We need a water meter for 1-1/2 inch cold drinking-water lines in small commercial buildings and apartment blocks, totalling in US gallons. Utilities want someone to be able to read it on site and also to count gallons from a remote box. It sits in a level pipe, often in a pit that floods, and old mains send rust flakes and sand through. Plan on 20,000 a year. We have machining, presswork, casting, forging, plastics, sheet metal, plating and assembly in house or with suppliers nearby, plus the usual catalogue houses.

It has to screw into 1-1/2 NPT female fittings and come out again without cutting the pipe. Keep it under 480 mm along the pipe, 140 mm across it and 160 mm high when closed, cable aside, and under 7 kg so one fitter can hold it up. It works at 16 bar, up to 50 C, from 5 to 100 gallons a minute, within 1.5% over that range, and we must be able to trim each one on the flow bench. Whatever touches the water must be lead-free. The dial should resolve a tenth of a gallon, show a small leak, and not roll over within a year at full flow.

The remote box supplies 24 V at 10 mA at most and wants one contact closure a gallon. There is no other power at the meter. The dial and electrics must be IP68. Nobody should be able to reach the trim or open the dial without leaving a trace, or stop the count with a magnet held outside. The dial needs a cover that opens at least 120 degrees, stays open by itself, and survives 50 N on its edge when open.

## Design

## What the numbers ask for

- **Flow.** 100 gallons a minute is 6.3 l/s; 5 is 0.32 l/s. The low end decides how much friction I can afford.
- **Pressure.** 16 bar on a dial opening sealed at 91 mm diameter pushes up with 1.6 × π × 45.5² = 10.4 kN. I size for 12 kN, to cover the squeeze of the seals.
- **Count.** A year at full flow is 52.6 million gallons.
- **Power.** Only the remote box's 10 mA loop, so the water must do all the work.

## Measuring without wearing out

| Choice | Taken | Alternative, at the brief's limits | Why it loses |
|---|---|---|---|
| Measuring | Impeller in a ring of jets | One jet of the same area: up to 34 N sideways on the pivot (6.3 kg/s × 5.3 m/s) | Wears the pivot |
| | | Piston in a 0.4 l chamber: about 950 strokes a minute | Needs close sliding fits, which sand scores |
| Drive to dial | Magnets through a wall | 2 mm shaft in a lip seal: about 1 N mm of friction at 16 bar | The jets give only 2 N mm at 5 gallons a minute |
| Pipe joints | Two unions | Bolted flanges | Four to eight bolts in a wet pit, not two nuts |
| Dial clamp | Screwed ring | Six screws at 2 kN each | Six tapped holes in every body |
| Pulse | Reed switch | Electronic sensor | Needs steady power, and is no plain contact |

Twelve nozzles of 5.2 × 19 mm total 1,186 mm², so the jets run at 5.3 m/s at full flow. They strike from all sides and their side loads cancel. Aimed 23.4 mm off the axis at an impeller of 29 mm radius, they give 3,785,000 / 1,186 × 23.4 / 29² / (2π) = 14.1 turns a gallon.

I allow about 5% for drag, which leaves 13.4. A bypass round the chamber takes up to 6%, which brings it to 12.6. The gears take 13.04, so the trim works both ways. A screw in a slanted boss sets the bypass, and a nylon pellet holds the setting. A slotted strainer in the inlet catches the flakes.

## Crossing the pressure wall

A ribbed cup closes the water side. Two four-pole ferrite rings face each other across the floors of cup and case, 5.0 mm apart when running. Their pull lifts the nearly weightless rotor 0.7 mm, until the spindle's tip runs on a sapphire end stone. A sapphire jewel on a steel pivot guides the other end. The coupling slips at about 0.18 N mm, an estimate still to be tested against the drag of the gears.

The cup is glass-filled PPS, stiff and with no eddy-current drag. It is too brittle for a press fit, so its stone is glued.

## From 13 turns to 99,999 thousand gallons

Two gear stages, 33/9 and 32/9, make 13.04 turns into one turn of the first pointer: one gallon, 0.1 a division. Each later pointer is geared 10 : 1 through an idler, so all turn the same way. A worm then drives five number rollers at 1,000 gallons a digit. They roll over at 100 million gallons, 694 days at full flow. A star on the first wheel turns 3.6 times a gallon and shows leaks.

Bare marks would leave the reader to guess where zero is. Each pointer's circle therefore carries 0, 2, 4, 6 and 8, 1.5 mm high and rising clockwise. The rollers carry all ten digits, 2.6 mm high, set so that 9 gives way to 0 while the carry teeth pass their pinion. The numerals and the dial's marks are hot-stamped in black foil.

The works sit in a case welded to the window in dry air. A magnet in the first pointer closes the reed once a turn. The reed is potted in a housing screwed on the window.

## Holding 10.4 kN with one ring

The head ring screws on an M100 × 1.5 thread. It bears through a 1 mm sliding ring on the body's rim and the window, which lie level. The metal rim therefore sets the squeeze of the O-rings: 23% under the cup, 25% over it. The chamber's ring also gets 23%. Two lugs on the window sit in notches in the rim, so tightening does not twist the stack.

The body's 4.2 mm wall carries 1.6 × 52.8 / 4.2 = 20 MPa. Its flat bottom is 7 mm thick in the middle and 6.5 at the edge, which sees about 61 MPa when held there; at 4.2 mm it would see 146.

## Pieces, materials and what each process asks

| Pieces | Material | Process | What it asks |
|---|---|---|---|
| Body | Phosphor bronze | Sand cast round a core, machined | Stock on fitting faces, core through three mouths |
| Tailpieces | Phosphor bronze | Cast hollow, turned | Flat gasket face |
| Nuts, head ring | Brass CW617N (leaded, dry side only) | Forged, turned, drilled | Draft, thread reliefs |
| Regulating screw, cap | Brass C260 | Turned from bar | Stock sizes |
| Chamber and its floor; cover and magnet hub | ABS; acetal | Moulded; floor welded on | Ports open toward the parting |
| Impeller, strainer, tamper seal | PP | Moulded | Draft |
| Cup | PPS-GF40 | Moulded | Ribs, not thick walls |
| Case, window, lid | PC | Moulded; case and window welded | Even walls |
| Plate, dial, rollers | Acetal | Moulded; numerals hot-stamped | Lead-ins for journals |
| Gears, worm, carry pinions | PA6 and acetal | Moulded | Backlash |
| Pointers, star | PA6 | Moulded | Press fit on a flat |
| Pressure ring; sensor housing | ABS; ASA | Moulded | Draft |
| Pivot; spindle | Stainless 316; 304 | Cold headed | Wire sizes |
| Axles, roller spring | Stainless 304 | Cut or coiled wire | Wire sizes |
| Magnetic shield | Steel DC01, zinc plated | Pressed | One thickness |
| Gaskets; sliding ring | EPDM; PET | Cut from sheet | Wide webs |

Bought: O-rings, magnets, sapphires, thrust ball, reed, cable, seal wire, hinge pin, pivot nut, sensor screw, pellet, resin and cable tie.

Left sharp, the turned edges of head ring and tailpieces could cut the fitter's hands, so the lathe breaks them by about 0.3 mm. A brush takes the burrs off the head ring's drilled holes and faced ears.

## Building it from the top down

1. Build the measuring unit: chamber, floor, pivot, then the rotor with the cover already on its spindle.
2. Lower into the body the unit, O-ring and cup with its stone.
3. Build the register: axles with their wheels into the lower plate, gears, dial, pointers; then into the case, and weld on the window.
4. Add the window O-ring, register, sliding ring and head ring.
5. Fit the regulating screw, trim on the bench, close with cap and tamper seal, and wire them to the head ring.
6. Pin the lid, screw on the potted sensor, then fit strainer, gaskets, tailpieces and nuts.

## Verdicts

| Target | Verdict |
|---|---|
| 480 × 140 × 160 mm | Met: 432 × 114 × 143 |
| Under 7 kg | About 5.9 kg estimated; to be weighed |
| 1-1/2 NPT, removable | Met: threaded tailpieces, two unions |
| 16 bar, 50 C | To be tested; head ring estimated at 72 MPa; the plastic cup's stress and creep are still to be worked out |
| 1.5% from 5 to 100 gallons a minute | To be tested; the first mouldings may need the nozzle width corrected |
| Bench trim | Bypass of about 6%; range to be tested |
| Lead-free where wet | C260 holds at most 0.07% lead, under the US limit of 0.25%; a phosphor bronze casting grade under that limit must still be named |
| 0.1 gallon, leak sign, a year at full flow | Met by gearing and numerals: 0.1 a division, star, 694 days; star and first pointer are partly read slantwise, past the sensor and its cable; the unit and the values of circles and rollers are still to be stamped on the dial before release |
| One closure a gallon, 24 V, 10 mA | Geared to one pointer turn a gallon, and the reed is rated for the load; one closure a turn isn't shown: switching to be tested |
| IP68 | To be tested |
| Rust flakes and sand | Strainer slots of 2 to 2.8 mm stop larger flakes; sand and fine rust reach the pivot and the wet drive magnet: wear and clogging to be tested |
| Trace of tampering | Not complete: one wire joins cap, seal and head ring, but needs a stamped crimp to close it |
| Outside magnet | Missed for the remote count: a strong magnet over the window can hold the unshielded reed closed. Before release a steel screen must enclose the reed except toward the pulse magnet, and be tested both against a strong magnet and for one closure a gallon. Its thickness and its distance from the reed are still to be worked out: too thin, it saturates; too close, it draws off the pulse magnet's field. The dial's own drive is to be tested |
| Cover opens 120 degrees and stays | Met: 173, where its weight holds it on the stop |
| 50 N on the open cover | To be tested: about 54 MPa estimated, PC yields near 62 when cool but over a tenth lower at 50 C, so the loaded section must first be thickened |

Weak spots:

- The rim notches leave 1.4 mm to the thread's root, in the dry part above the seal.
- The iron shield surrounds the follower magnet but not the drive magnet. This stays open: if an outside magnet can break the coupling, the drive magnet needs iron round it too.
- The cable's fixed loop at the sensor has a radius of 7 mm, two cable diameters; the cable bought must allow that.
- The strainer's press fit is light, so the gasket has to trap it.
- Backflow counts backward on the dial, but the reed's closures still add up in the remote box. The buyer must be asked for a check valve in the line.
- From straight above, the sensor hides most of the leak star, and the first pointer's tip between about 0.1 and 0.4 gallon. Its cable hides that tip again between about 0.7 and 0.8, and the 0 of the second pointer's circle. The reader has to look in slantwise; unless the buyer agrees to that, the sensor must move.

The model still lacks the lid's thicker section, the reed's steel screen, the seal wire's crimp and, on the dial, the words "US gallons" and the value of each pointer's circle and of the rollers.

design.py (build123d, millimetres) builds the pieces and their assembly, and ends with product, the parts list, where each made piece names the folder of its shop programs. Its other words: bodies: what moves as one, the first standing still; joins: how the copies of a body hold; joints: a tree, each at 0 in the pose drawn; holds_by: the pair that keeps a setting, or hand, or load; stops: copies that meet at the end of a range; couples: gears, screws, belts and cables; followers: pushed along until they touch; springs: their two ends; cables: drawn only; order: each copy with the way it comes from, and how far; show: about six seconds of the product at work; stands: false if it is held, hung or bolted down; mounted: what a wall, door or bench holds; pushed: stays until it is moved on; in_place: wound, tied or threaded where it sits; yearly: how many are made in a year; spec: the ratings, loads, sizes and flows of such a product; lead: screwed in along its way. Part 1 of 2:

FILE: design.py
"""Multi-jet water meter, 1-1/2 inch, with dry register, reed pulse output and unions. Water runs toward -x."""
from functools import cache
from math import acos, atan2, cos, degrees, dist, pi, radians, sin, tan

from build123d import *


# Body
PIPE_Z = 48
INLET_X, OUTLET_X = 166, -134
WALL, BOTTOM, STOCK = 4.2, 7, 1.5  # the flat bottom is thicker, for 16 bar
INLET_ARM = [(20, 6, 82, 43), (60, 5, 80, 42), (90, 5, 78, 38), (120, 12, 75, 31), (146, 23, 73, 25)]  # x, bottom, top, half width
OUTLET_ARM = [(-25, 14, 97, 42), (-55, 15, 90, 39), (-85, 19, 81, 31.5), (-114, 23, 73, 25)]
SPUD_D, SPUD_PITCH, SPUD_L, SPUD_BORE = 59.61, 25.4 / 11, 20, 42  # G2B, ISO 228
RECESS_D, RECESS_H = 47, 2  # seat of the strainer
HEAD_D, HEAD_PITCH = 100, 1.5  # M100 x 1.5
RIM_Z, BAND_Z, WAIST_R, RUN_OUT_R = 120, 108.5, 50.3, 48.3  # the thread stands on a band, under which the waist is drawn in
NECK_R, THROAT_R, SHELF_Z = 41.75, 37.5, 49
SEAL_R, SEAL_Z, SEAL_H = 45.5, 110.2, 2.3  # counterbore for the O-ring 85 x 3, cup and window
NOTCH_D, NOTCH_R, NOTCH_H = 6, 44.7, 4  # two notches in the rim keep the window from turning with the head ring
ARROW_Z = 29

# Regulator, measured down the boss from its face
BOSS_FACE, BOSS_ANGLE, BOSS_R = (88.5, 0, 92.5), 30, 13
BEAD_Z, BEAD_L, BEAD_W, BEAD_H = 11, 8, 2.8, 1.2  # cast on the front of the boss
BOSS = Pos(BOSS_FACE) * Rot(0, 90 - BOSS_ANGLE, 0)
CAP_D, CAP_PITCH, CAP_L, CAP_HEAD_D, CAP_HEAD_H = 14, 1, 11.5, 18.5, 3.5  # M14 x 1
CAP_SEAL_D, CAP_SEAL_H, CAP_NECK_D, CAP_NECK_L = 17.2, 1.15, 12.6, 1.85  # seat of the O-ring 14 x 1.5
CAP_TAPPED, CAP_DRILLED = 13, 14.6
CAP_FLATS, CAP_FLATS_Z, STEM_D, STEM_H, KNOB_HOLE_Z = 13, 1.2, 4.4, 10.6, 8.5  # spanner flats, and a stem for the seal wire
NEEDLE_D, NEEDLE_PITCH, NEEDLE_TOP, NEEDLE_THREAD = 12, 1, 14, 13  # M12 x 1
NEEDLE_TAPPED, NEEDLE_DRILLED, NEEDLE_OPEN = 26.5, 33, 1.5
BYPASS_D, BYPASS_DRILLED = 10, 47  # wide open it takes about 6 % of the flow round the chamber
SLOT_W, SLOT_H = 2, 1.8
PELLET_D, PELLET_L, PELLET_Z = 3, 3, -7  # brakes the screw in its thread
POINT = tan(radians(31))  # height of a drill's cone for each mm of radius
NEEDLE_SEAT = NEEDLE_DRILLED + (NEEDLE_D - NEEDLE_PITCH - BYPASS_D) / 2 * POINT

# Unions
GASKET_D, GASKET_BORE, GASKET_T, GASKET_SET = 56.4, 43, 3, 2.5
PILOT_D, PILOT_H = GASKET_BORE - 0.1, 2  # centres the gasket
PIPE_D, PIPE_PITCH, PIPE_THREAD, PIPE_TAPER, PIPE_TIP = 48.26, 25.4 / 11.5, 26, 1 / 16, 47.39  # 1-1/2 NPT
PIPE_CONE = (PIPE_D - PIPE_TIP) / PIPE_TAPER  # beyond it the crests are cut off by the pipe
TAIL_L, TAIL_BORE, FLANGE_D, FLANGE_T = 63.5, 40, 56, 4
NUT_AF, NUT_H, NUT_LIP, NUT_BORE, NUT_CHAMFER = 67, 25, 4.5, 49, (32.9, 30)
RELIEF_W, RELIEF_OVER = 4.15, 0.2  # run-out of the inside threads
EAR_R, EAR_HOLE_Z, WIRE_D = 28.6, 27.8, 2
NUT_TURNS = (124, 11)

# Head ring and lid
TOP_Z, RING_R, RING_H, LIP_T, RING_PARTING = 126, 55.5, 30, 5, -26.5
OPENING_R, BEVEL_R, BEVEL_H = 30.5, 36, 4
SKIRT_R, RELIEF_R = 52.2, 2  # the lip holds 12 kN at 16 bar, so the relief under it is rounded
LUG_R, LUG_W, LUG_TOP, LUG_HOLE = 61, 5.5, -7, (58.6, -19.5)
HINGE_ANGLE, HINGE_R, HINGE_DROP, HINGE_PIN, HINGE_L = 37.5, 60.5, 3.5, 3, 30
HINGE_SEAT = HINGE_PIN - 0.025
WIRE_HOLE = (62.3, -19.5)  # in a hinge ear, for the seal wire
HINGE_EAR_Y, HINGE_EAR_W, KNUCKLE_R, KNUCKLE_W, KNUCKLE_H = 6.3, 4, 3.3, 7, 10
HINGE_W = 4 * HINGE_EAR_Y + KNUCKLE_W
LID_R, LID_H, LID_WALL, LID_OPEN, NOTCH_ANGLE = 51, 17.2, 2.8, 173, 62
THUMB_R, THUMB_LIFT = 58, 2.5  # the tab stands out over the head ring, and clear of it

# Measuring unit
SHELF_SEAL_H = 2.7  # O-ring 74 x 3.5
CHAMBER_Z = SHELF_Z + SHELF_SEAL_H
CHAMBER_R, CHAMBER_FLANGE_R, CHAMBER_T, PORTS, BLADE_R = 30.5, 41.4, 3, 12, 36.9
JET_Z, JET_H, JET_W, JET_AIM = 25, 19, 5.2, 23.4  # each jet's floor, height, mean width and distance from the axis
FLOOR_Z, COVER_Z, COVER_T = 20.5, 71, 2.5
IMPELLER_Z, IMPELLER_R, IMPELLER_H, VANES = 24.5, 29, 39.5, 9
JEWEL_D, JEWEL_H, JEWEL_BORE, JEWEL_CUP, JEWEL_SEAT = 4, 4, 2, 3, 17.5
PIVOT_D, PIVOT_COLLAR, PIVOT_THREAD, PIVOT_END = 3.55, (6, 1.5), 9.5, (JEWEL_BORE - 0.08, 4)
PIVOT_H = IMPELLER_Z + JEWEL_SEAT + JEWEL_CUP - FLOOR_Z
SPINDLE_D, SPINDLE_L, SPINDLE_IN, SPINDLE_END, POINT_H = 2, 32, 15, 1.5, 0.5  # under water it rises 0.7, until its tip meets the end stone
MAGNET_D, MAGNET_H, MAGNET_BORE, FOLLOWER_BORE, MAGNET_HUB_T = 12, 3, 5, 3, 1.2
STONE_D, STONE_H, BALL_D, BALL_OUT = 2, 1, 1.2, 0.3  # the magnets pull both shafts onto end stones, with 0.05 N

# Register cup, case and window
CUP_R, CUP_BORE, CUP_T, CUP_FLOOR_Z, CUP_FLOOR_T, CUP_WEB = 38, 34, 4, 84, 4.2, 2.3
CUP_RIBS, RIB_R, HUB_R, POCKET_R = 16, 40.5, 10.8, 7.2
CASE_BORE, CASE_T, CASE_FLOOR_Z = 32.5, 1.3, 85.6  # 0.3 over the cup's floor, which the pressure lifts by 0.2
STONE_Z = (CUP_FLOOR_Z - CUP_WEB, CASE_FLOOR_Z + 0.3 - STONE_H)
FOLLOWER_Z = STONE_Z[1] + STONE_H + BALL_OUT
CUP_Z, CUP_FLANGE_R, SLIDING_R = SEAL_Z + SEAL_H, SEAL_R - 0.15, 48
WINDOW_Z, WINDOW_T, WINDOW_R, WINDOW_TOP = CUP_Z + CUP_T, 3.5, 27.7, 122.4
SLIDING_BORE, SLIDING_T = 2 * WINDOW_R + 0.6, TOP_Z - LIP_T - RIM_Z
BEZEL_R, BEZEL_H, END_PLAY = 28, 3.8, 0.3
WINDOW_SEAL_R, KEY_R = 38, 42.3  # O-ring 74 x 2 and locating peg
SHIELD_R, SHIELD_H, SHIELD_T, SHIELD_HOLE = 22, 4.2, 1.2, 16
CASE_GATE_X = 10

# Register
PLATE_Z, PLATE_T, DIAL_Z, DIAL_T = 92, 2, 112, 2.5
FRAME_H, CASE_TOP = DIAL_Z - PLATE_Z, DIAL_Z + DIAL_T + BEZEL_H
PILLAR_R, PILLAR_ANGLE, PEG_D, FOOT_R = 29.5, -20, 2.2, 27
MODULE, SHIFT = 0.5, 0.3
WHEEL_T, LEVEL_STEP = 1.6, 2
JOURNAL_D, FLAT, PLAY, TIGHT, GLUE = 1.5, 0.3, 0.2, 0.08, 0.15
CENTRE_D, GEAR_PLAY, AXLE_PLAY, BEARING_H = 2.9, 0.15, 0.1, 1.2  # with the journals pushed apart the train's contact ratio is still 1.15
FUNNEL_R, FUNNEL_DROP, BLIND_H = 1.9, 1.2, 1.7  # funnels under the dial gather the journals
POINTER_R, POINTER_FIRST, POINTER_STEP = 18.5, -72, 52
POINTER_Z, POINTER_IN, POINTER_H = DIAL_Z + DIAL_T + 0.5, 2, 4.4  # the window keeps the pointers on
POINTS_TO = {1: 20, 2: 180, 4: 180, 6: 180, 8: 180}  # the gears whose shafts come through the dial
ROLLERS, ROLLER_PITCH, ROLLER_X, ROLLER_Z, ROLLER_R = 5, 5.2, -16, 106, 6.4
COUNT_MODULE, COUNT_SHIFT, ROLLER_TEETH, CARRY_TEETH = 0.6, 0.2, 20, 8
COUNT_FORM, CARRY_FORM = (0.9, 1.25, 0.08), (0.65, 1.25, 0.08)  # the two carry teeth stay under the rim that locks
DRUM_W, TEETH_W, DRIVE_W, LOCK_W = 3, 1.1, 5.5, 0.9
CARRY_Z = ROLLER_Z - COUNT_MODULE * (ROLLER_TEETH + CARRY_TEETH) / 2
ROLLER_AXLE, CARRY_AXLE, POST_T = (2, 36.5), (1.5, 33.5), 4.2  # diameter and length; they drop into slots with closed ends
DRUM_Y = [ROLLER_PITCH * (ROLLERS // 2 - k) for k in range(ROLLERS)]
POST_Y = (DRUM_Y[-1] - DRUM_W / 2 - 0.95 - POST_T / 2, DRUM_Y[0] + DRUM_W / 2 + DRIVE_W + 0.5 + POST_T / 2)
AXLE_Y = sum(POST_Y) / 2
SPRING_D, SPRING_WIRE, SPRING_FREE = 6.4, 0.4, 12.5  # in the drive roller: it closes the row up with 1 N
SPRING_Y = (DRUM_Y[0] - DRUM_W / 2 + 0.6, POST_Y[1] - POST_T / 2 + 0.1)
WORM_R, WORM_ROOT, WORM_L, WORM_TURNS, WORM_X, WORM_LEAD = 3.1, 1.95, 9, 3, ROLLER_X + 8.5, pi * COUNT_MODULE
TRAIN = {  # teeth of the wheel that is driven and of the pinion that drives on, from the top level down
    "Centre pinion": (0, 9), "Star gear": (33, 9), "Tenths gear": (32, 10), "First idler": (30, 9), "Units gear": (30, 10),
    "Second idler": (30, 9), "Tens gear": (30, 10), "Third idler": (30, 9), "Hundreds gear": (30, 26), "Worm": (13, 0)}
GEARS = list(TRAIN)
POINTER_GEARS = GEARS[2::2]
GEAR_MATERIALS = ["PA6", "acetal (POM)"] * 4 + ["acetal (POM)", "PA6"]  # the fast meshes and the worm pair unlike plastics
PULSE_D, PULSE_H, PULSE_OFF, PULSE_ARM_Z = 5, 1.5, 3.4, 1.7
STAMP, DIAL_DIGIT, DIAL_DIGIT_R, ROLLER_DIGIT = 0.25, 1.5, 7.8, 2.6  # the numerals' depth, their heights, and their circle round a pointer
STROKES = {"a": (0, 1), "b": (1, 0.5), "c": (1, -0.5), "d": (0, -1), "e": (-1, -0.5), "f": (-1, 0.5), "g": (0, 0)}
DIGITS = ["abcdef", "bc", "abdeg", "abcdg", "bcfg", "acdfg", "acdefg", "abc", "abcdefg", "abcdfg"]  # the strokes of 0 to 9

# Sensor, in the window's own axes
SENSOR_ANGLE = -18
SENSOR_AT, SENSOR_L, SENSOR_W, SENSOR_WALL = (3.5, -10.3), 20, 6.4, 1.2
SEAT_H, TAB_Z, TAB_T, GLAND_R, GLAND_Y, VISOR_W = 4.3, 7.3, 1.3, 2.9, -3, 0.9
SENSOR_H = TAB_Z + GLAND_R
SCREW_AT, SCREW_Z, SCREW_L = (3.5, -4.3), TAB_Z + TAB_T, 6.5
CABLE_D, CLIP_X, CLIP_Z, CLIP_W = 3.6, 10.6, 9.2, 3.4  # the cable leaves level, and loops round the screw into the clip
CABLE_AT = Vector(SENSOR_AT[0] - SENSOR_L / 2 + GLAND_R, -9.8, TAB_Z)
REED_AT, REED_D, REED_SPAN, LEAD_L = (3.5, -10.6, 1.6), 2.2, 16, 1.5
CORE_D = 1
CORES = [(Vector(REED_AT) + (side * REED_SPAN / 2, LEAD_L, 0), CABLE_AT + (side * 0.6, 0.7, -1)) for side in (-1, 1)]
TIE_AT, TIE_ALONG = Vector(-6, -61, 32), Vector(8, -0.5, 6).normalized()
TIE_SKEW = -30

DRAFT = 0.6
GATE_ROOM = 0.6  # for the stub of a gate that faces another piece
EDGE = 0.3  # rounds turned edges that a hand can meet


def lean(height, angle=DRAFT):
    return height * tan(radians(angle))


def polar(radius, angle):
    return radius * cos(radians(angle)), radius * sin(radians(angle))


def bearing(a, b):
    return degrees(atan2(b[1] - a[1], b[0] - a[0]))


def outline(*points, plane=Plane.XZ):
    """A face through the corners; a third number rounds that corner."""
    with BuildSketch() as sketch:
        Polygon(*[p[:2] for p in points], align=None)
        for p in points:
            if len(p) == 3:
                fillet(sketch.vertices().sort_by_distance((p[0], p[1], 0))[0], p[2])
    face = sketch.face()
    return plane * (face if face.normal_at().Z > 0 else -face)


def turned(*points):
    """The solid that a half section (r, z) sweeps about z."""
    return Solid.revolve(outline(*points), 360, Axis.Z)


def rod(d, z0, z1, draft=0):
    """A round from z0, where it is d across, to z1."""
    return turned((0, z0), (d / 2, z0), (d / 2 - lean(abs(z1 - z0), draft), z1), (0, z1))


def peg(d, z0, z1, point):
    """A round from z0 up to z1, with a cone of that length to lead it in."""
    return turned((0, z0), (d / 2, z0), (d / 2, z1 - point), (d / 2 - 0.4, z1), (0, z1))


def pad(length, width, z0, z1, draft=DRAFT, radius=0):
    """A block from z0, where it has its size, to z1."""
    with BuildPart() as block:
        for z, less in ((z0, 0), (z1, 2 * lean(abs(z1 - z0), draft))):
            with BuildSketch(Plane.XY.offset(z)):
                RectangleRounded(length - less, width - less, radius) if radius else Rectangle(length - less, width - less)
        loft(ruled=True)
    return block.part


def gate_flat(radius, z0, z1):
    """What a rim loses toward +x, so that the stub of its gate lies inside its circle; parted at z0."""
    return Pos(radius - GATE_ROOM + 2, 0) * pad(4, 20, z0, z1, -DRAFT)


def teeth(count, z0, z1, module=MODULE, shift=0, form=None, only=None):
    """Involute teeth of 20 degrees on their root circle, the first along +x; form: addendum and dedendum in modules, and thinning; only: the teeth that stand."""
    addendum, dedendum, thinning = form or (1, 1.4, 0.08 - shift / 6)
    pitch, involute = module * count / 2, lambda angle: tan(angle) - angle
    base, root, tip = pitch * cos(radians(20)), pitch + module * (shift - dedendum), pitch + module * (shift + addendum)
    half = (pi / 2 + 2 * shift * tan(radians(20)) - thinning / module) / count + involute(radians(20))
    start = max(base, root + 0.1)
    flank = [(r, degrees(half - involute(acos(min(base / r, 1))))) for r in (root - 0.2, start, (start + tip) / 2, tip)]
    with BuildSketch() as tooth:
        with BuildLine():
            up, down = ([polar(r, side * a) for r, a in flank] for side in (-1, 1))
            Polyline(up[1], up[0], down[0], down[1])
            ThreePointArc(*up[1:])
            ThreePointArc(*down[1:])
            Line(up[-1], down[-1])
        make_face()
    with BuildPart() as gear:
        with BuildSketch(Plane.XY.offset(z0)):
            Circle(root)
            with Locations([Rot(0, 0, 360 * k / count) for k in only or range(count)]):
                add(tooth.face())
        extrude(amount=z1 - z0)
    return gear.part


def numeral(digit, height):
    """A die that stamps a digit into the face at z = 0, upright toward +y."""
    thick = 0.16 * height
    wide, high = 0.24 * height, (height - thick) / 2
    with BuildPart() as die:
        with BuildSketch(Plane.XY.offset(-STAMP)):
            for x, y in [STROKES[stroke] for stroke in DIGITS[digit]]:
                with Locations((x * wide, y * high)):
                    Rectangle(thick if x else 2 * wide + thick, high + thick if x else thick)
        extrude(amount=1)
    return die.part


def centre_distance(k):
    """Between gear k and the one that it drives."""
    return MODULE * (TRAIN[GEARS[k]][1] + TRAIN[GEARS[k + 1]][0]) / 2


def between(a, b, k):
    """Where gear k meshes with its neighbours at a and b, to the right of the line between them."""
    first, second, span = centre_distance(k - 1), centre_distance(k), dist(a, b)
    return tuple(Vector(a) + polar(first, bearing(a, b) - degrees(acos((first**2 + span**2 - second**2) / (2 * first * span)))))[:2]


SHAFTS = {0: (0, 0), **{2 + 2 * k: polar(POINTER_R, POINTER_FIRST + k * POINTER_STEP) for k in range(4)}}
SHAFTS |= {k: between(SHAFTS[k - 1], SHAFTS[k + 1], k) for k in (1, 3, 5, 7)}
SHAFTS[9] = (WORM_X, SHAFTS[8][1] - (centre_distance(8) ** 2 - (SHAFTS[8][0] - WORM_X) ** 2) ** 0.5)
PHASES = [0]
for k in range(len(GEARS) - 1):
    line, pinion, wheel = bearing(SHAFTS[k], SHAFTS[k + 1]), TRAIN[GEARS[k]][1], TRAIN[GEARS[k + 1]][0]
    PHASES.append(line + 180 + (180 + (line - PHASES[k]) * pinion) / wheel)
SPUDS = [Pos(INLET_X, 0, PIPE_Z) * Rot(0, 90, 0), Pos(OUTLET_X, 0, PIPE_Z) * Rot(0, -90, 0)]


def level(k):
    """Top of the wheel of gear k, over the lower plate."""
    return FRAME_H - END_PLAY - 0.2 - LEVEL_STEP * (k - 1)


# ---- Body and connections

def arm(rows, wall=0):
    return Solid.make_loft([Wire([Edge.make_ellipse((top - bottom) / 2 - wall, half - wall, Plane((x, 0, (bottom + top) / 2), (0, 0, 1), (1, 0, 0)))])
                            for x, bottom, top, half in rows])


@cache
def body_outside():
    """The casting's skin, with stock on its three mouths and the boss."""
    with BuildPart() as skin:
        add(Rot(0, 0, 90) * turned((0, 0), (50.5, 0, 7), (51.5, 48, 40), (57, 66, 30), (57, 82, 9), (WAIST_R, 89, 9),
                   (WAIST_R, BAND_Z - 8, 3), (RUN_OUT_R, BAND_Z - 1.7, 3), (HEAD_D / 2 + STOCK, BAND_Z + STOCK), (HEAD_D / 2 + STOCK, RIM_Z + STOCK), (0, RIM_Z + 2 * STOCK)))
        for rows in (INLET_ARM, OUTLET_ARM):
            bowl = skin.part
            add(arm(rows))
            fillet(new_edges(bowl, arm(rows), combined=skin.part), 8)
        extrude(outline((0, 0), (60, lean(60, 1.5)), (60, -5), (-60, -5), (-60, lean(60, 1.5)), plane=Plane.YZ), 60, both=True, mode=Mode.SUBTRACT)  # draft of the floor
        with Locations(*SPUDS):
            add(turned((0, 2 * STOCK), (SPUD_D / 2 + STOCK, STOCK), (SPUD_D / 2 + STOCK, 2.5 - SPUD_L),
                       (26.5, -1.5 - SPUD_L, 4), (23, -9 - SPUD_L), (0, -9 - SPUD_L)))
        with Locations(BOSS):
            add(turned((0, STOCK + 0.5), (BOSS_R, STOCK), (BOSS_R, -10.5, 1), (BOSS_R - 1.5, -12, 1), (BOSS_R - 1.5, -45), (0, -45)))
            add(Pos(0, 3 - BOSS_R, -BEAD_Z) * Rot(90, 0, 0) * pad(BEAD_L, BEAD_W, 0, 3 + BEAD_H, 6, 0.8))
        with BuildPart() as arrows:
            extrude(outline((-17, 0), (-3, -3), (-3, -1.2), (17, -1.2), (17, 1.2), (-3, 1.2), (-3, 3), plane=Plane.XZ.shift_origin((0, 0, ARROW_Z))), 60, both=True)
            add(rod(104.4, 20, 40), mode=Mode.INTERSECT)
    return skin.part


@cache
def body_inside():
    """The waterways as cast: the inlet leads under the shelf, the outlet over it."""
    with BuildPart() as lower:
        add(turned((0, BOTTOM), (50.5 - WALL, 0.7 + BOTTOM, 5), (51.5 - WALL, 48), (0, 48)))
        add(arm(INLET_ARM, WALL))
        add(BOSS * turned((0, -NEEDLE_TAPPED), (7.5, -NEEDLE_TAPPED, 2), (7.5, -NEEDLE_DRILLED - 2), (0, -NEEDLE_DRILLED - 2)))
        add(turned((0, 45.5), (53, 44, 4), (57, 66), (57, 90), (0, 90)), mode=Mode.SUBTRACT)
        add(BOSS * turned((0, 1.5 - NEEDLE_DRILLED), (9, 1 - NEEDLE_DRILLED, 1), (9, -45), (0, -45)), mode=Mode.SUBTRACT)
    with BuildPart() as upper:
        add(turned((0, 47), (47, 47), (57 - WALL, 66, 20), (57 - WALL, 80, 6), (WAIST_R - WALL, 87, 12), (WAIST_R - WALL, SEAL_Z - 10, 4),
                   (NECK_R - STOCK, SEAL_Z - 4.5, 2), (NECK_R - STOCK, SEAL_Z + STOCK, 2),
                   (SEAL_R - STOCK, SEAL_Z + 2.5, 1), (SEAL_R - STOCK, RIM_Z + 25), (0, RIM_Z + 26.5)))
        add(arm(OUTLET_ARM, WALL))
        add(turned((0, 0), (50.5, 0), (51.8, SHELF_Z + STOCK + 0.3, 4), (0, SHELF_Z + 0.3)), mode=Mode.SUBTRACT)
    with BuildPart() as ways:
        add([lower.part, upper.part, rod(2 * (THROAT_R - STOCK), 40, 55)])
        with Locations(*SPUDS):
            add(turned((0, 26), (SPUD_BORE / 2, 25), (SPUD_BORE / 2, -34), (0, -34)))
    return ways.part

def make_body():
    with BuildPart() as body:
        add(body_outside())
        add(body_inside(), mode=Mode.SUBTRACT)
        r = HEAD_D / 2
        add(turned((0, RIM_Z + 5), (60, RIM_Z + 5), (60, BAND_Z - 1), (r, BAND_Z - 1), (r, RIM_Z - 1.3), (r - 1.3, RIM_Z),
                   (SEAL_R, RIM_Z), (SEAL_R, SEAL_Z), (NECK_R, SEAL_Z), (NECK_R, SHELF_Z), (THROAT_R, SHELF_Z), (THROAT_R, 42), (0, 42)), mode=Mode.SUBTRACT)
        with PolarLocations(NOTCH_R, 2, start_angle=SENSOR_ANGLE + 90):
            add(rod(NOTCH_D, RIM_Z, RIM_Z - NOTCH_H), mode=Mode.SUBTRACT)
        r = SPUD_D / 2
        with Locations(*SPUDS):
            add(turned((0, 5), (35, 5), (35, -SPUD_L), (r, -SPUD_L), (r, -1.6), (r - 1.6, 0),
                       (RECESS_D / 2, 0), (RECESS_D / 2, -RECESS_H), (0, -RECESS_H)), mode=Mode.SUBTRACT)
        with Locations(BOSS):
            add([rod(2 * BOSS_R + 1, 0, 5), rod(CAP_SEAL_D, 0, -CAP_SEAL_H), rod(CAP_D, 0, -CAP_TAPPED), rod(NEEDLE_D, 0, -NEEDLE_TAPPED - 1)], mode=Mode.SUBTRACT)
            for d, depth in ((CAP_D - CAP_PITCH, CAP_DRILLED), (NEEDLE_D - NEEDLE_PITCH, NEEDLE_DRILLED), (BYPASS_D, BYPASS_DRILLED)):
                add(turned((0, 0), (d / 2, 0), (d / 2, -depth), (0, -depth - d / 2 * POINT)), mode=Mode.SUBTRACT)
    return body.part

def make_tailpiece():
    r, tip = PIPE_D / 2, (PIPE_TIP + 1.5 * PIPE_TAPER) / 2
    with BuildPart() as tail:
        revolve(outline((TAIL_BORE / 2, -PILOT_H, EDGE), (PILOT_D / 2, -PILOT_H, EDGE), (PILOT_D / 2, 0), (FLANGE_D / 2, 0, EDGE), (FLANGE_D / 2, FLANGE_T, EDGE), (r, FLANGE_T),
                        (r, TAIL_L - PIPE_CONE), (tip, TAIL_L - 1.5), (tip - 1.5, TAIL_L), (TAIL_BORE / 2, TAIL_L, EDGE)), Axis.Z)
    return tail.part


@cache
def nut_forging():
    with BuildPart() as forging:
        for z, flats in ((-1, NUT_AF + 0.7), (NUT_H, NUT_AF - 0.7)):
            with BuildSketch(Plane.XY.offset(z)) as octagon:
                RegularPolygon(flats / 2, 8, major_radius=False, rotation=22.5)
                fillet(octagon.vertices(), 12)
        loft(ruled=True)
        fillet(forging.faces().sort_by(Axis.Z)[-1].edges(), 1.5)
        with BuildPart(mode=Mode.PRIVATE) as ear:
            add(pad(7.4, 4.8, NUT_H - 2, NUT_H + 6, 4))
            fillet(ear.edges().filter_by(Axis.Y).group_by(Axis.Z)[-1], 2.8)
        with PolarLocations(EAR_R, 2):
            add(ear.part)
    return forging.part


def make_union_nut():
    r, floor = SPUD_D / 2, NUT_H - NUT_LIP
    with BuildPart() as nut:
        add(nut_forging())
        add(turned((0, -2), (NUT_CHAMFER[0] + 5, -2), (NUT_CHAMFER[0] + 5, lean(5, NUT_CHAMFER[1])), (NUT_CHAMFER[0], 0),
                   (r, 0), (r, floor - RELIEF_W), (r + RELIEF_OVER, floor - RELIEF_W), (r + RELIEF_OVER, floor),
                   (NUT_BORE / 2, floor), (NUT_BORE / 2, NUT_H + 1), (0, NUT_H + 1)), mode=Mode.SUBTRACT)
        with Locations((EAR_R, 0, EAR_HOLE_Z), (-EAR_R, 0, EAR_HOLE_Z)):
            Cylinder(WIRE_D / 2, 8, rotation=(90, 0, 0), mode=Mode.SUBTRACT)
    return nut.part


def flat_ring(outer, inner, thickness):
    with BuildPart() as ring:
        with BuildSketch():
            Circle(outer / 2)
            Circle(inner / 2, mode=Mode.SUBTRACT)
        extrude(amount=thickness)
    return ring.part


def make_union_gasket():
    return flat_ring(GASKET_D, GASKET_BORE, GASKET_T)


STRAINER_ROOM, STRAINER_SLOTS = [(0, 0), (17.7, 0), (13.2, -40), (0, -40)], 20


def make_strainer():
    """Its rim grips the recess with about 30 N, and the gasket traps it; it is drawn out by the blade in its middle."""
    rim = (RECESS_D + TIGHT / 2) / 2
    with BuildPart() as strainer:
        add(turned((0, 0), (rim, 0), (rim, 0.4 - RECESS_H), (rim - 0.4, -RECESS_H), (19.5, -RECESS_H), (15, -41.6), (0, -41.6)))
        add([turned(*STRAINER_ROOM), gate_flat(rim, 0, -RECESS_H)], mode=Mode.SUBTRACT)
        slot = Solid.extrude(outline((-1, -RECESS_H), (1, -RECESS_H), (1.4, -42), (-1.4, -42), plane=Plane.YZ), (8, 0, 0))
        with PolarLocations(13.1, STRAINER_SLOTS):
            add(slot, mode=Mode.SUBTRACT)
        add(pad(10, 2.1, STRAINER_ROOM[-1][1], -1))
    return strainer.part


PELLET = Pos(0, NEEDLE_D / 2 - PELLET_L, PELLET_Z) * Rot(-90, 0, 0)
NEEDLE_CONE = NEEDLE_SEAT - NEEDLE_OPEN - NEEDLE_TOP  # where the point is as thick as the bypass


def make_regulating_screw():
    r, seat = NEEDLE_D / 2, BYPASS_D / 2
    with BuildPart() as screw:
        revolve(outline((0, 0), (r - 0.7, 0), (r, -0.7), (r, 0.7 - NEEDLE_THREAD), (r - 0.7, -NEEDLE_THREAD),
                        (r - 0.7, r - 0.7 - seat - NEEDLE_CONE), (seat - 1, -1 - NEEDLE_CONE), (0, -1 - NEEDLE_CONE)), Axis.Z)
        Box(SLOT_W, NEEDLE_D, 2 * SLOT_H, mode=Mode.SUBTRACT)
        add(PELLET * rod(PELLET_D, 0, PELLET_L + 1), mode=Mode.SUBTRACT)
    return screw.part


def make_regulator_cap():
    """The wire runs through both, so neither comes off while it is whole."""
    r, head = CAP_D / 2, CAP_HEAD_D / 2
    with BuildPart() as cap:
        revolve(outline((0, STEM_H), (STEM_D / 2, STEM_H), (STEM_D / 2, CAP_HEAD_H), (head - 0.5, CAP_HEAD_H), (head, CAP_HEAD_H - 0.5), (head, 0),
                        (CAP_NECK_D / 2, 0), (CAP_NECK_D / 2, -CAP_NECK_L), (r, -CAP_NECK_L), (r, 1 - CAP_L), (r - 1, -CAP_L), (0, -CAP_L)), Axis.Z)
        with PolarLocations(CAP_FLATS, 2):
            add(pad(CAP_FLATS, CAP_HEAD_D, CAP_FLATS_Z, CAP_HEAD_H, 0), mode=Mode.SUBTRACT)
        with Locations((0, 0, KNOB_HOLE_Z)):
            Cylinder(WIRE_D / 2, 10, rotation=(90, 0, 0), mode=Mode.SUBTRACT)
    return cap.part


TAMPER_ROOM = [(0, 0), (CAP_HEAD_D / 2 - 0.05, 0), (CAP_HEAD_D / 2 - 0.05, CAP_HEAD_H - 0.5), (CAP_HEAD_D / 2 - 0.5, CAP_HEAD_H + 0.1),
               (STEM_D / 2 + 0.2, CAP_HEAD_H + 1.8), (STEM_D / 2 + 0.1, STEM_H + 0.1), (0, STEM_H + 0.1)]


def make_tamper_seal():
    with BuildPart() as seal:
        revolve(outline((0, 0), (10.5, 0), (10.5, 5, 0.8), (3.5, 6.8, 0.8), (3.5, 9.8), (4.4, 10.2, 0.5), (4.4, 11.7, 0.5), (0, 11.9)), Axis.Z)
        add(turned(*TAMPER_ROOM), mode=Mode.SUBTRACT)
        with Locations((0, 0, KNOB_HOLE_Z)):
            Cylinder(WIRE_D / 2, 10, rotation=(90, 0, 0), mode=Mode.SUBTRACT)
    return seal.part


# ---- Head

@cache
def ring_forging():
    """Origin in the top face, hinge toward +x; the dies part under the lugs."""
    widest, past = RING_R + lean(-RING_PARTING, 3), 180 - LID_OPEN
    stop = lambda z: HINGE_R - KNUCKLE_R / cos(radians(past)) + lean(-HINGE_DROP - z, past)
    with BuildPart() as forging:
        add(turned((0, 1), (RING_R, 1, 2), (widest, RING_PARTING), (widest - 0.3, -RING_H - 1), (0, -RING_H - 1)))
        with PolarLocations(LUG_R - 5, 3, start_angle=90, angular_range=270):
            add(pad(10.8, LUG_W + 0.5, RING_PARTING, LUG_TOP, 2, 1.2))
        with Locations((HINGE_R - 2, HINGE_EAR_Y), (HINGE_R - 2, -HINGE_EAR_Y)):
            add(pad(13.6, HINGE_EAR_W + 1.8, RING_PARTING, 1, 2, 1.2))
        for z, half in ((RING_PARTING, HINGE_W / 2 + 1), (-10.5, HINGE_W / 2)):  # all three knuckles of the open lid bear on this stop
            add(outline((50, -half), (stop(z), -half), (stop(z), half), (50, half), plane=Plane.XY.offset(z)))
        loft(ruled=True)
    return forging.part


RING_THREAD = (BAND_Z - 1 - TOP_Z, -LIP_T - RELIEF_W)


def make_head_ring():
    r, wide, (low, high) = HEAD_D / 2, HEAD_D / 2 + RELIEF_OVER, RING_THREAD
    with BuildPart() as ring:
        add(ring_forging())
        add(turned((0, 2), (70, 2), (70, 0), (BEVEL_R, 0, EDGE), (OPENING_R, -BEVEL_H, EDGE), (OPENING_R, -LIP_T, EDGE), (wide, -LIP_T, RELIEF_R), (wide, high), (r, high),
                   (r, low), (SKIRT_R, low + r - SKIRT_R), (SKIRT_R, -RING_H, EDGE), (RING_R + 0.8, -RING_H), (RING_R + 2.8, 2 - RING_H), (70, 2 - RING_H),
                   (70, -RING_H - 2), (0, -RING_H - 2)), mode=Mode.SUBTRACT)
        with Locations((HINGE_R, 0, -HINGE_DROP)):
            Cylinder(HINGE_SEAT / 2, HINGE_L, rotation=(90, 0, 0), mode=Mode.SUBTRACT)
        with Locations((0, -LUG_HOLE[0], LUG_HOLE[1])):
            Cylinder(WIRE_D / 2, 8, rotation=(0, 90, 0), mode=Mode.SUBTRACT)
        with Locations((WIRE_HOLE[0], -HINGE_EAR_Y, WIRE_HOLE[1])):
            Cylinder(WIRE_D / 2, 8, rotation=(90, 0, 0), mode=Mode.SUBTRACT)
    return ring.part


def lid_dish(wall):
    """The lid's skin, or with a wall the room inside it."""
    with BuildPart() as dish:
        add(turned((0, 0), (LID_R - wall, 0), (LID_R - 2.5 - wall, LID_H - 6.7 - wall, 7 - wall), (0, LID_H - wall)))
        thin = 0.7 * wall
        for z, reach, half in ((0, THUMB_R, 10.5), (THUMB_LIFT + 2.5 - thin, THUMB_R - 0.2, 10.4), (12 - wall, LID_R - 6, 10)):
            add(outline((thin - reach, thin - half), (-40, thin - half - 2), (-40, half + 2 - thin), (thin - reach, half - thin), plane=Plane.XY.offset(z)))
        loft(ruled=True)
    return dish.part


def lid_notches():
    """Two for the cable, and the room for a finger under the tab."""
    notch = Solid.extrude(outline((-2.6, 0), (2.6, 0), (2, 6, 1.9), (-2, 6, 1.9), plane=Plane.YZ), (8, 0, 0))
    finger = Solid.extrude(outline((-LID_R, 0), (2 - THUMB_R, THUMB_LIFT), (-2 - THUMB_R, THUMB_LIFT), (-2 - THUMB_R, 0)), (0, 28, 0))
    return [*[Rot(0, 0, 180 + side * NOTCH_ANGLE) * Pos(LID_R - 6, 0) * notch for side in (1, -1)], Pos(0, -14) * finger]


def make_lid():
    """Shut, with the hinge toward +x."""
    back, front = HINGE_R + KNUCKLE_R, HINGE_R - KNUCKLE_R
    with BuildPart(mode=Mode.PRIVATE) as knuckle:
        extrude(outline((LID_R - 4, 0), (front, 0), (front, -HINGE_DROP - KNUCKLE_R, KNUCKLE_R - 0.1), (back, -HINGE_DROP - KNUCKLE_R, KNUCKLE_R - 0.1),
                        (back, 0), (back - 0.1, KNUCKLE_H, 1), (LID_R - 4, KNUCKLE_H)), KNUCKLE_W / 2, both=True)
        add(Pos(HINGE_R, 0) * (pad(40, KNUCKLE_W, 0, KNUCKLE_H + 1) + pad(40, KNUCKLE_W, 0, -7)), mode=Mode.INTERSECT)
    with BuildPart() as lid:
        with GridLocations(0, 2 * HINGE_EAR_Y, 1, 3):
            add(knuckle.part)
        add(Pos(LID_R - 4, 0) * pad(14, HINGE_W + 1, 0, KNUCKLE_H + 1, 1, 1))  # ties the knuckles together and into the dome
        with Locations(*[(HINGE_R - 6.8, 2 * k * HINGE_EAR_Y) for k in (-1, 0, 1)]):
            add(pad(16.6, 2.4, KNUCKLE_H + 1, 2, 2, 0.8), mode=Mode.SUBTRACT)  # cored down to the dome
        with Locations(*[(LID_R - 2.4, side * HINGE_EAR_Y) for side in (-1, 1)]):
            add(pad(6, 2 * HINGE_EAR_Y - KNUCKLE_W + 0.4, KNUCKLE_H + 1, 2, 2, 0.8), mode=Mode.SUBTRACT)
        add(lid_dish(0))
        add(lid_dish(LID_WALL), mode=Mode.SUBTRACT)
        with PolarLocations(LID_R - LID_WALL, 2, start_angle=180 - NOTCH_ANGLE, angular_range=4 * NOTCH_ANGLE):
            add(pad(2.6, 12, 0, 9, 1) & Pos(LID_WALL - LID_R, 0) * lid_dish(0.5))
        add(lid_notches(), mode=Mode.SUBTRACT)
        with Locations((HINGE_R, 0, -HINGE_DROP)):
            Cylinder((HINGE_PIN + PLAY) / 2, 40, rotation=(90, 0, 0), mode=Mode.SUBTRACT)
    return lid.part


def make_sliding_ring():
    return flat_ring(2 * SLIDING_R, SLIDING_BORE, SLIDING_T)


def make_pressure_ring():
    """Keeps the register from lifting, under the window."""
    with BuildPart() as ring:
        revolve(outline((BEZEL_R, 0), (CASE_BORE + 0.1, 0), (CASE_BORE, BEZEL_H), (BEZEL_R + 1.5, BEZEL_H)), Axis.Z)
        add(gate_flat(CASE_BORE, 0, BEZEL_H), mode=Mode.SUBTRACT)
    return ring.part


def make_window():
    """Origin in the top face, on which the sensor stands."""
    under, step, case = WINDOW_Z - WINDOW_TOP, CASE_TOP - WINDOW_TOP, CASE_ROOM[2][0] + CASE_T
    with BuildPart() as window:
        revolve(outline((0, 0), (WINDOW_R, 0, 0.8), (WINDOW_R, under + WINDOW_T), (CUP_FLANGE_R - lean(WINDOW_T), under + WINDOW_T),
                        (CUP_FLANGE_R, under), (case + 0.1, under), (case + 0.05, step), (WINDOW_R, step), (WINDOW_R - 2, -2.5), (0, -2.5)), Axis.Z)
        with PolarLocations(NOTCH_R, 2, start_angle=90):
            add(rod(NOTCH_D - 0.3, under, under + WINDOW_T - 0.3, 1))
        with Locations(SENSOR_AT):
            add(pad(SENSOR_L + 2.6, SENSOR_W + 2.6, 0, SEAT_H, 1, 1.2))
            add(pad(SENSOR_L + 0.1, SENSOR_W + 0.1, 0, SEAT_H, -1, 0.5), mode=Mode.SUBTRACT)
        with Locations(SCREW_AT):
            add(rod(5.4, 0, TAB_Z, 1))
            add(rod(1.9, TAB_Z, 0.5), mode=Mode.SUBTRACT)
        with Locations((KEY_R, 0)):
            add(rod(3.2, under, under + 2.5), mode=Mode.SUBTRACT)
        add(Rot(0, 0, 180) * gate_flat(CUP_FLANGE_R, under, under + WINDOW_T), mode=Mode.SUBTRACT)
    return window.part


# ---- Measuring unit

# Twelve shut nozzles of 5.2 x 19 give 14.1 turns a gallon; less about 5 % for the ribs' drag, and 0 to 6 % of bypass: 13.4 to 12.6. The gears take 13.04.
JET_TOP, JET_BOTTOM, OUTLET_H = JET_Z + JET_H - CHAMBER_Z, JET_Z - CHAMBER_Z, COVER_Z - CHAMBER_Z
LEDGE_Z, LEDGE_R = JET_TOP + CHAMBER_T, THROAT_R - CHAMBER_T
CHAMBER_ROOM = [(0, JET_BOTTOM), (CHAMBER_R + lean(LEDGE_Z - JET_BOTTOM), JET_BOTTOM), (CHAMBER_R, LEDGE_Z), (CHAMBER_R + lean(OUTLET_H - LEDGE_Z), OUTLET_H), (0, OUTLET_H)]
JET_FACE, JET_LAND = (JET_AIM + side * (JET_W - lean(JET_H)) / 2 for side in (1, -1))
LAND = [tuple(Vector(JET_LAND, y).rotate(Axis.Z, 360 / PORTS))[:2] for y in (-25.3, -20.5)]  # a blade's tail is parallel to the next blade's face
JET_BLADE = [(JET_FACE, -26), (JET_FACE + 0.9, -25.3), (LAND[0][0], -20.3), *LAND, (JET_FACE, LAND[1][1])]
OUTLET_BLADE = [(24, -27.2), (25, -27.2), (28.7, -23.2), (28.7, -13.8), (24, -13.8)]
FLOOR_PEG, COVER_PEG = (28.3, 19), (26.3, -21)
FLOOR_ROOM = [(0, 0), (CHAMBER_R, 0, 1.5), (CHAMBER_ROOM[1][0], JET_Z - FLOOR_Z), (0, JET_Z - FLOOR_Z)]


def make_chamber():
    """Its spigot carries the O-ring and fits the body's throat. Blades under it aim the jets clockwise; those over it let the swirl out."""
    spigot = THROAT_R - 0.15
    with BuildPart() as chamber:
        revolve(outline((0, JET_TOP), (BLADE_R, JET_TOP), (spigot - 0.08, JET_TOP + 1), (spigot, 0), (CHAMBER_FLANGE_R, 0), (CHAMBER_FLANGE_R - 0.05, CHAMBER_T),
                        (LEDGE_R + 0.1, CHAMBER_T), (LEDGE_R, LEDGE_Z), (0, LEDGE_Z)), Axis.Z)
        for corners, height, place in ((JET_BLADE, JET_H, Pos(0, 0, JET_TOP) * Rot(180, 0, 0)), (OUTLET_BLADE, OUTLET_H - LEDGE_Z, Pos(0, 0, LEDGE_Z))):
            blade = extrude(outline(*corners, plane=Plane.XY), height, taper=DRAFT, mode=Mode.PRIVATE)
            with PolarLocations(0, PORTS):
                add(place * blade)
        add(turned(*CHAMBER_ROOM), mode=Mode.SUBTRACT)
        with PolarLocations(0, 3):
            add([Pos(FLOOR_PEG) * rod(PEG_D - 0.1, JET_BOTTOM, JET_BOTTOM - 1.8, 1), Pos(COVER_PEG) * peg(PEG_D + TIGHT, OUTLET_H, OUTLET_H + COVER_T - 0.2, 0.5)])
    return chamber.part


def make_chamber_floor():
    """Its rim is welded under the blades and shuts the nozzles; the ribs lie in a dish below the jets."""
    rim, wall = JET_Z - FLOOR_Z, CHAMBER_R + CHAMBER_T
    with BuildPart() as floor:
        revolve(outline((0, rim), (BLADE_R, rim), (BLADE_R - 0.05, rim - 2), (BLADE_R - 1, rim - CHAMBER_T), (wall, rim - CHAMBER_T), (wall - 0.2, -CHAMBER_T, 4), (0, -CHAMBER_T)), Axis.Z)
        add(turned(*FLOOR_ROOM), mode=Mode.SUBTRACT)
        with PolarLocations(17, 6):
            add(pad(21, 2, 0, 3, 2))
        with PolarLocations(0, 3):
            add(Pos(FLOOR_PEG) * rod(PEG_D, rim, rim - 2), mode=Mode.SUBTRACT)
        add(rod(4.2, 0, -CHAMBER_T), mode=Mode.SUBTRACT)
    return floor.part


def make_chamber_cover():
    """Its boss is the upper bush, and its collar centres that in the cup's pocket. The two fins lift the unit out, and key it between the cup's ribs."""
    spigot, collar = CHAMBER_ROOM[3][0] - 0.15, POCKET_R - 0.15
    with BuildPart() as cover:
        add([rod(2 * THROAT_R - 1, 0, COVER_T, 1), rod(6.5, 0, IMPELLER_Z + IMPELLER_H + 1.6 - COVER_Z, 1)])
        add(turned((spigot - 1.6, 0), (spigot, 0), (spigot - 0.05, -2), (spigot - 1.55, -2)))
        add(turned((collar - 1.8, COVER_T), (collar, COVER_T), (collar - 0.05, COVER_T + 1.5), (collar - 1, COVER_T + 3), (collar - 1.75, COVER_T + 3)))
        with PolarLocations(17, 6):
            add(pad(21, 1.7, 0, -4, 2))
        with PolarLocations(25, 2, start_angle=180 / CUP_RIBS):
            add(pad(14, 2.2, COVER_T, COVER_T + 5.5, 6))
        with PolarLocations(0, 3):
            add(Pos(COVER_PEG) * rod(PEG_D, 0, COVER_T), mode=Mode.SUBTRACT)
        add(rod(SPINDLE_D + PLAY, -10, COVER_T), mode=Mode.SUBTRACT)
        add(turned((collar, COVER_T), (HUB_R + GATE_ROOM, COVER_T), (HUB_R, COVER_T - GATE_ROOM), (POCKET_R, COVER_T - GATE_ROOM)), mode=Mode.SUBTRACT)  # groove under the cup's gate
    return cover.part

def make_pivot():
    """Its end runs in the jewel's bore, and guides the impeller however high that rides."""
    r, (flats, high), (end, length) = PIVOT_D / 2, PIVOT_COLLAR, PIVOT_END
    with BuildPart() as pivot:
        revolve(outline((0, -PIVOT_THREAD), (1.5, -PIVOT_THREAD), (2, 0.5 - PIVOT_THREAD), (2, -1), (r, -1), (r, PIVOT_H - length - 1.5),
                        (end / 2, PIVOT_H - length), (end / 2, PIVOT_H - POINT_H), (0.3, PIVOT_H), (0, PIVOT_H)), Axis.Z)
        with BuildSketch():
            RegularPolygon(flats / 2, 6, major_radius=False)
        extrude(amount=high)
    return pivot.part


SHOULDER_Z = SPINDLE_L - POINT_H - MAGNET_H - MAGNET_HUB_T
SPINDLE_SHANK = [(0, 0), (SPINDLE_D / 2 - 0.2, 0), (SPINDLE_D / 2, 0.2), (SPINDLE_D / 2, SHOULDER_Z), (SPINDLE_END / 2, SHOULDER_Z)]


def make_spindle():
    """Knurled under the impeller and the magnet's hub, which is pressed down to the shoulder. Its round tip runs on an end stone."""
    with BuildPart() as spindle:
        revolve(outline(*SPINDLE_SHANK, (SPINDLE_END / 2, SPINDLE_L, SPINDLE_END / 2 - 0.05), (0, SPINDLE_L)), Axis.Z)
    return spindle.part


def make_magnet_hub():
    """Moulded into the drive magnet, so that the brittle ring takes no press fit; origin under the magnet."""
    with BuildPart() as hub:
        add([rod(MAGNET_BORE + 3, 0, -MAGNET_HUB_T, 1), rod(MAGNET_BORE + 3, 0, MAGNET_H)])
        add([make_drive_magnet(), rod(SPINDLE_END - TIGHT, -MAGNET_HUB_T, MAGNET_H)], mode=Mode.SUBTRACT)
    return hub.part

def make_impeller():
    seat = (JEWEL_D - TIGHT) / 2
    with BuildPart() as impeller:
        add(rod(9.8, 0, IMPELLER_H, 2))
        with PolarLocations((IMPELLER_R + 3) / 2, VANES):
            add(pad(IMPELLER_R - 3, 2, 0, IMPELLER_H))
        add(turned((0, 0), (2.4, 0), (2.2, JEWEL_SEAT - 1), (seat, JEWEL_SEAT), (seat, JEWEL_SEAT + JEWEL_H), (0, JEWEL_SEAT + JEWEL_H)), mode=Mode.SUBTRACT)
        add(Pos(0, 0, IMPELLER_H - SPINDLE_IN) * make_spindle(), mode=Mode.SUBTRACT)
    return impeller.part


def make_register_cup():
    """The pressure wall; origin under the flange. Its ribs stiffen the floor and hold the chamber down."""
    floor, spigot = CUP_FLOOR_Z - CUP_Z, NECK_R - 0.2
    under, foot, slope = floor - CUP_FLOOR_T, COVER_Z + COVER_T - CUP_Z, lean(CUP_T - floor)
    with BuildPart() as cup:
        revolve(outline((0, foot), (HUB_R - 0.2, foot), (HUB_R, under), (CUP_R, under, 5.5), (CUP_R + slope, 0, 1),
                        (spigot - 1.7, 0), (spigot - 1.6, -3), (spigot - 0.05, -3), (spigot, 0),
                        (CUP_FLANGE_R, 0), (CUP_FLANGE_R - lean(CUP_T), CUP_T), (0, CUP_T)), Axis.Z)
        with PolarLocations((RIB_R + POCKET_R) / 2, CUP_RIBS):
            add(pad(RIB_R - POCKET_R, 3.3, 0, foot))
        add(turned((0, floor), (CUP_BORE, floor, 3), (CUP_BORE + slope, CUP_T), (0, CUP_T)), mode=Mode.SUBTRACT)
        add([rod(2 * POCKET_R, foot, floor - CUP_WEB, 1), rod(STONE_D + GLUE, floor - CUP_WEB, floor - CUP_WEB + STONE_H)], mode=Mode.SUBTRACT)
        add(turned(*[(WINDOW_SEAL_R + r, CUP_T - z) for r, z in ((-1.4, 0), (1.4, 0), (1.3, 1.5), (-1.3, 1.5))]), mode=Mode.SUBTRACT)
        with Locations(polar(KEY_R, SENSOR_ANGLE)):
            add(rod(3, CUP_T, CUP_T + 2))
        with Locations((CASE_GATE_X, 0)):
            add(rod(4.6, floor, floor - GATE_ROOM, 45), mode=Mode.SUBTRACT)  # dimple under the case's gate
    return cup.part


CASE_H = CASE_TOP - CASE_FLOOR_Z
CASE_ROOM = [(0, 0), (CASE_BORE, 0, 2.2), (CASE_BORE + lean(CASE_H), CASE_H), (0, CASE_H)]


def make_register_case():
    """Welded to the window in dry air, it makes the register a sealed capsule; origin on its floor."""
    ring = SHIELD_HOLE / 2 - 0.1
    with BuildPart() as case:
        revolve(outline((0, -CASE_T), (CASE_BORE + CASE_T, -CASE_T, 2.2 + CASE_T), (CASE_ROOM[2][0] + CASE_T, CASE_H), (0, CASE_H)), Axis.Z)
        add([turned(*CASE_ROOM), rod(STONE_D + GLUE, 0, STONE_Z[1] - CASE_FLOOR_Z)], mode=Mode.SUBTRACT)
        add(turned((ring - 1.1, 0), (ring, 0), (ring - 0.05, 2), (ring - 1.05, 2)))
        with Locations((0.8 - CASE_BORE, 0)):
            add(pad(2.2, 2.2, 0.9, PLATE_Z - CASE_FLOOR_Z) + pad(2.2, 2.2, 0.9, -0.3))
    return case.part


SHIELD_BEND = 2.5


def make_shield():
    r, t = SHIELD_R, SHIELD_T
    with BuildPart() as shield:
        revolve(outline((SHIELD_HOLE / 2, 0), (r, 0, SHIELD_BEND + t), (r, SHIELD_H), (r - t, SHIELD_H), (r - t, t, SHIELD_BEND), (SHIELD_HOLE / 2, t)), Axis.Z)
    return shield.part


# ---- Register

AXLES = ((*ROLLER_AXLE, ROLLER_Z - PLATE_Z), (*CARRY_AXLE, CARRY_Z - PLATE_Z))
POST_H = ROLLER_Z - PLATE_Z + 3.5


def make_lower_plate():
    """Each axle is laid in from above with its wheels on it; a comb spaces the carry pinions and backs their axle."""
    with BuildPart() as plate:
        add(rod(2 * CASE_BORE - 0.35, 0, -PLATE_T, 1))
        add(gate_flat(CASE_BORE, 0, -PLATE_T), mode=Mode.SUBTRACT)
        with PolarLocations(PILLAR_R, 3, start_angle=PILLAR_ANGLE):
            add([rod(3.8, 0, FRAME_H, DRAFT), peg(PEG_D + TIGHT, FRAME_H, FRAME_H + DIAL_T - 0.2, 0.9)])
        with PolarLocations(FOOT_R, 3, start_angle=PILLAR_ANGLE):
            add(rod(3, -PLATE_T, CASE_FLOOR_Z - PLATE_Z, 1))
        with Locations(*[(ROLLER_X, y) for y in POST_Y]):
            add(pad(7, POST_T, 0, POST_H))
        with Locations(*[(ROLLER_X, y + 0.4) for y in DRUM_Y]):
            add(pad(4, 1.6, 0, CARRY_Z - PLATE_Z))
        for d, length, z in AXLES:
            with Locations((ROLLER_X, AXLE_Y, z)):
                Cylinder((d + AXLE_PLAY) / 2, length + END_PLAY, rotation=(90, 0, 0), mode=Mode.SUBTRACT)
                add(pad(d + AXLE_PLAY, length + END_PLAY, 0, POST_H - z, -DRAFT), mode=Mode.SUBTRACT)
        for k, at in SHAFTS.items():
            bore = (JOURNAL_D if k else CENTRE_D) + GEAR_PLAY
            with Locations(at):
                add(rod(bore + 2, 0, BEARING_H, 1))
                add(rod(bore, BEARING_H, -PLATE_T), mode=Mode.SUBTRACT)
        with Locations((-CASE_BORE, 0)):
            Box(4.2, 2.4, 10, mode=Mode.SUBTRACT)
    return plate.part


def roller_room():
    return Pos(ROLLER_X, AXLE_Y) * pad(8, POST_Y[1] - POST_Y[0] - POST_T, 0, 1, 20)


def funnel_z(k):
    """The mouth of gear k's funnel, from the dial's underside: blind bearings hang lower."""
    return 0 if k in (0, *POINTS_TO) else -FUNNEL_DROP


def funnels():
    r = (JOURNAL_D + GEAR_PLAY) / 2
    ends = [(at, funnel_z(k), BLIND_H if funnel_z(k) else DIAL_T) for k, at in SHAFTS.items()]
    return [Pos(at) * turned((0, mouth), (FUNNEL_R, mouth), (r, mouth + FUNNEL_R - r), (r, top), (0, top)) for at, mouth, top in ends]


def make_dial():
    """The upper plate; origin in its underside. Two fingers hold the rollers' axle in its slots."""
    d, length, z = AXLES[0]
    with BuildPart() as dial:
        add(rod(2 * CASE_BORE + 0.1, 0, DIAL_T, 1))
        add(gate_flat(CASE_BORE, 0, DIAL_T), mode=Mode.SUBTRACT)
        with PolarLocations(PILLAR_R, 3, start_angle=PILLAR_ANGLE):
            add(rod(PEG_D, 0, DIAL_T), mode=Mode.SUBTRACT)
        with Locations(*[at for k, at in SHAFTS.items() if funnel_z(k)]):
            add(rod(2 * FUNNEL_R + 1.6, 0, -FUNNEL_DROP, 1))
        add(funnels(), mode=Mode.SUBTRACT)
        with Locations(*[SHAFTS[GEARS.index(name)] for name in POINTER_GEARS]):
            with PolarLocations(6.1, 10):
                add(pad(1.2, 0.5, DIAL_T, DIAL_T - 0.25, 15), mode=Mode.SUBTRACT)
        add([Pos(*SHAFTS[GEARS.index(name)], DIAL_T) * Pos(*polar(DIAL_DIGIT_R, 180 - 36 * digit)) * Rot(0, 0, 90) * numeral(digit, DIAL_DIGIT)
             for name in POINTER_GEARS for digit in range(0, 10, 2)], mode=Mode.SUBTRACT)  # upright when the rollers are read
        with Locations(*[(ROLLER_X, AXLE_Y + side * (length / 2 - 1.3)) for side in (-1, 1)]):
            add(pad(d, 2.4, 0, z + (d + AXLE_PLAY) / 2 - FRAME_H, 4))
        add(roller_room(), mode=Mode.SUBTRACT)
        with Locations(*[(ROLLER_X, y) for y in DRUM_Y]):
            add(pad(5.6, 3.6, DIAL_T, 1, 5), mode=Mode.SUBTRACT)
    return dial.part


def keyed(d, z0, z1, point=0):
    """A shaft's end with a flat toward +x."""
    return (peg(d, z0, z1, point) if point else rod(d, z0, z1)).split(Plane.YZ.offset(d / 2 - FLAT), Keep.BOTTOM)
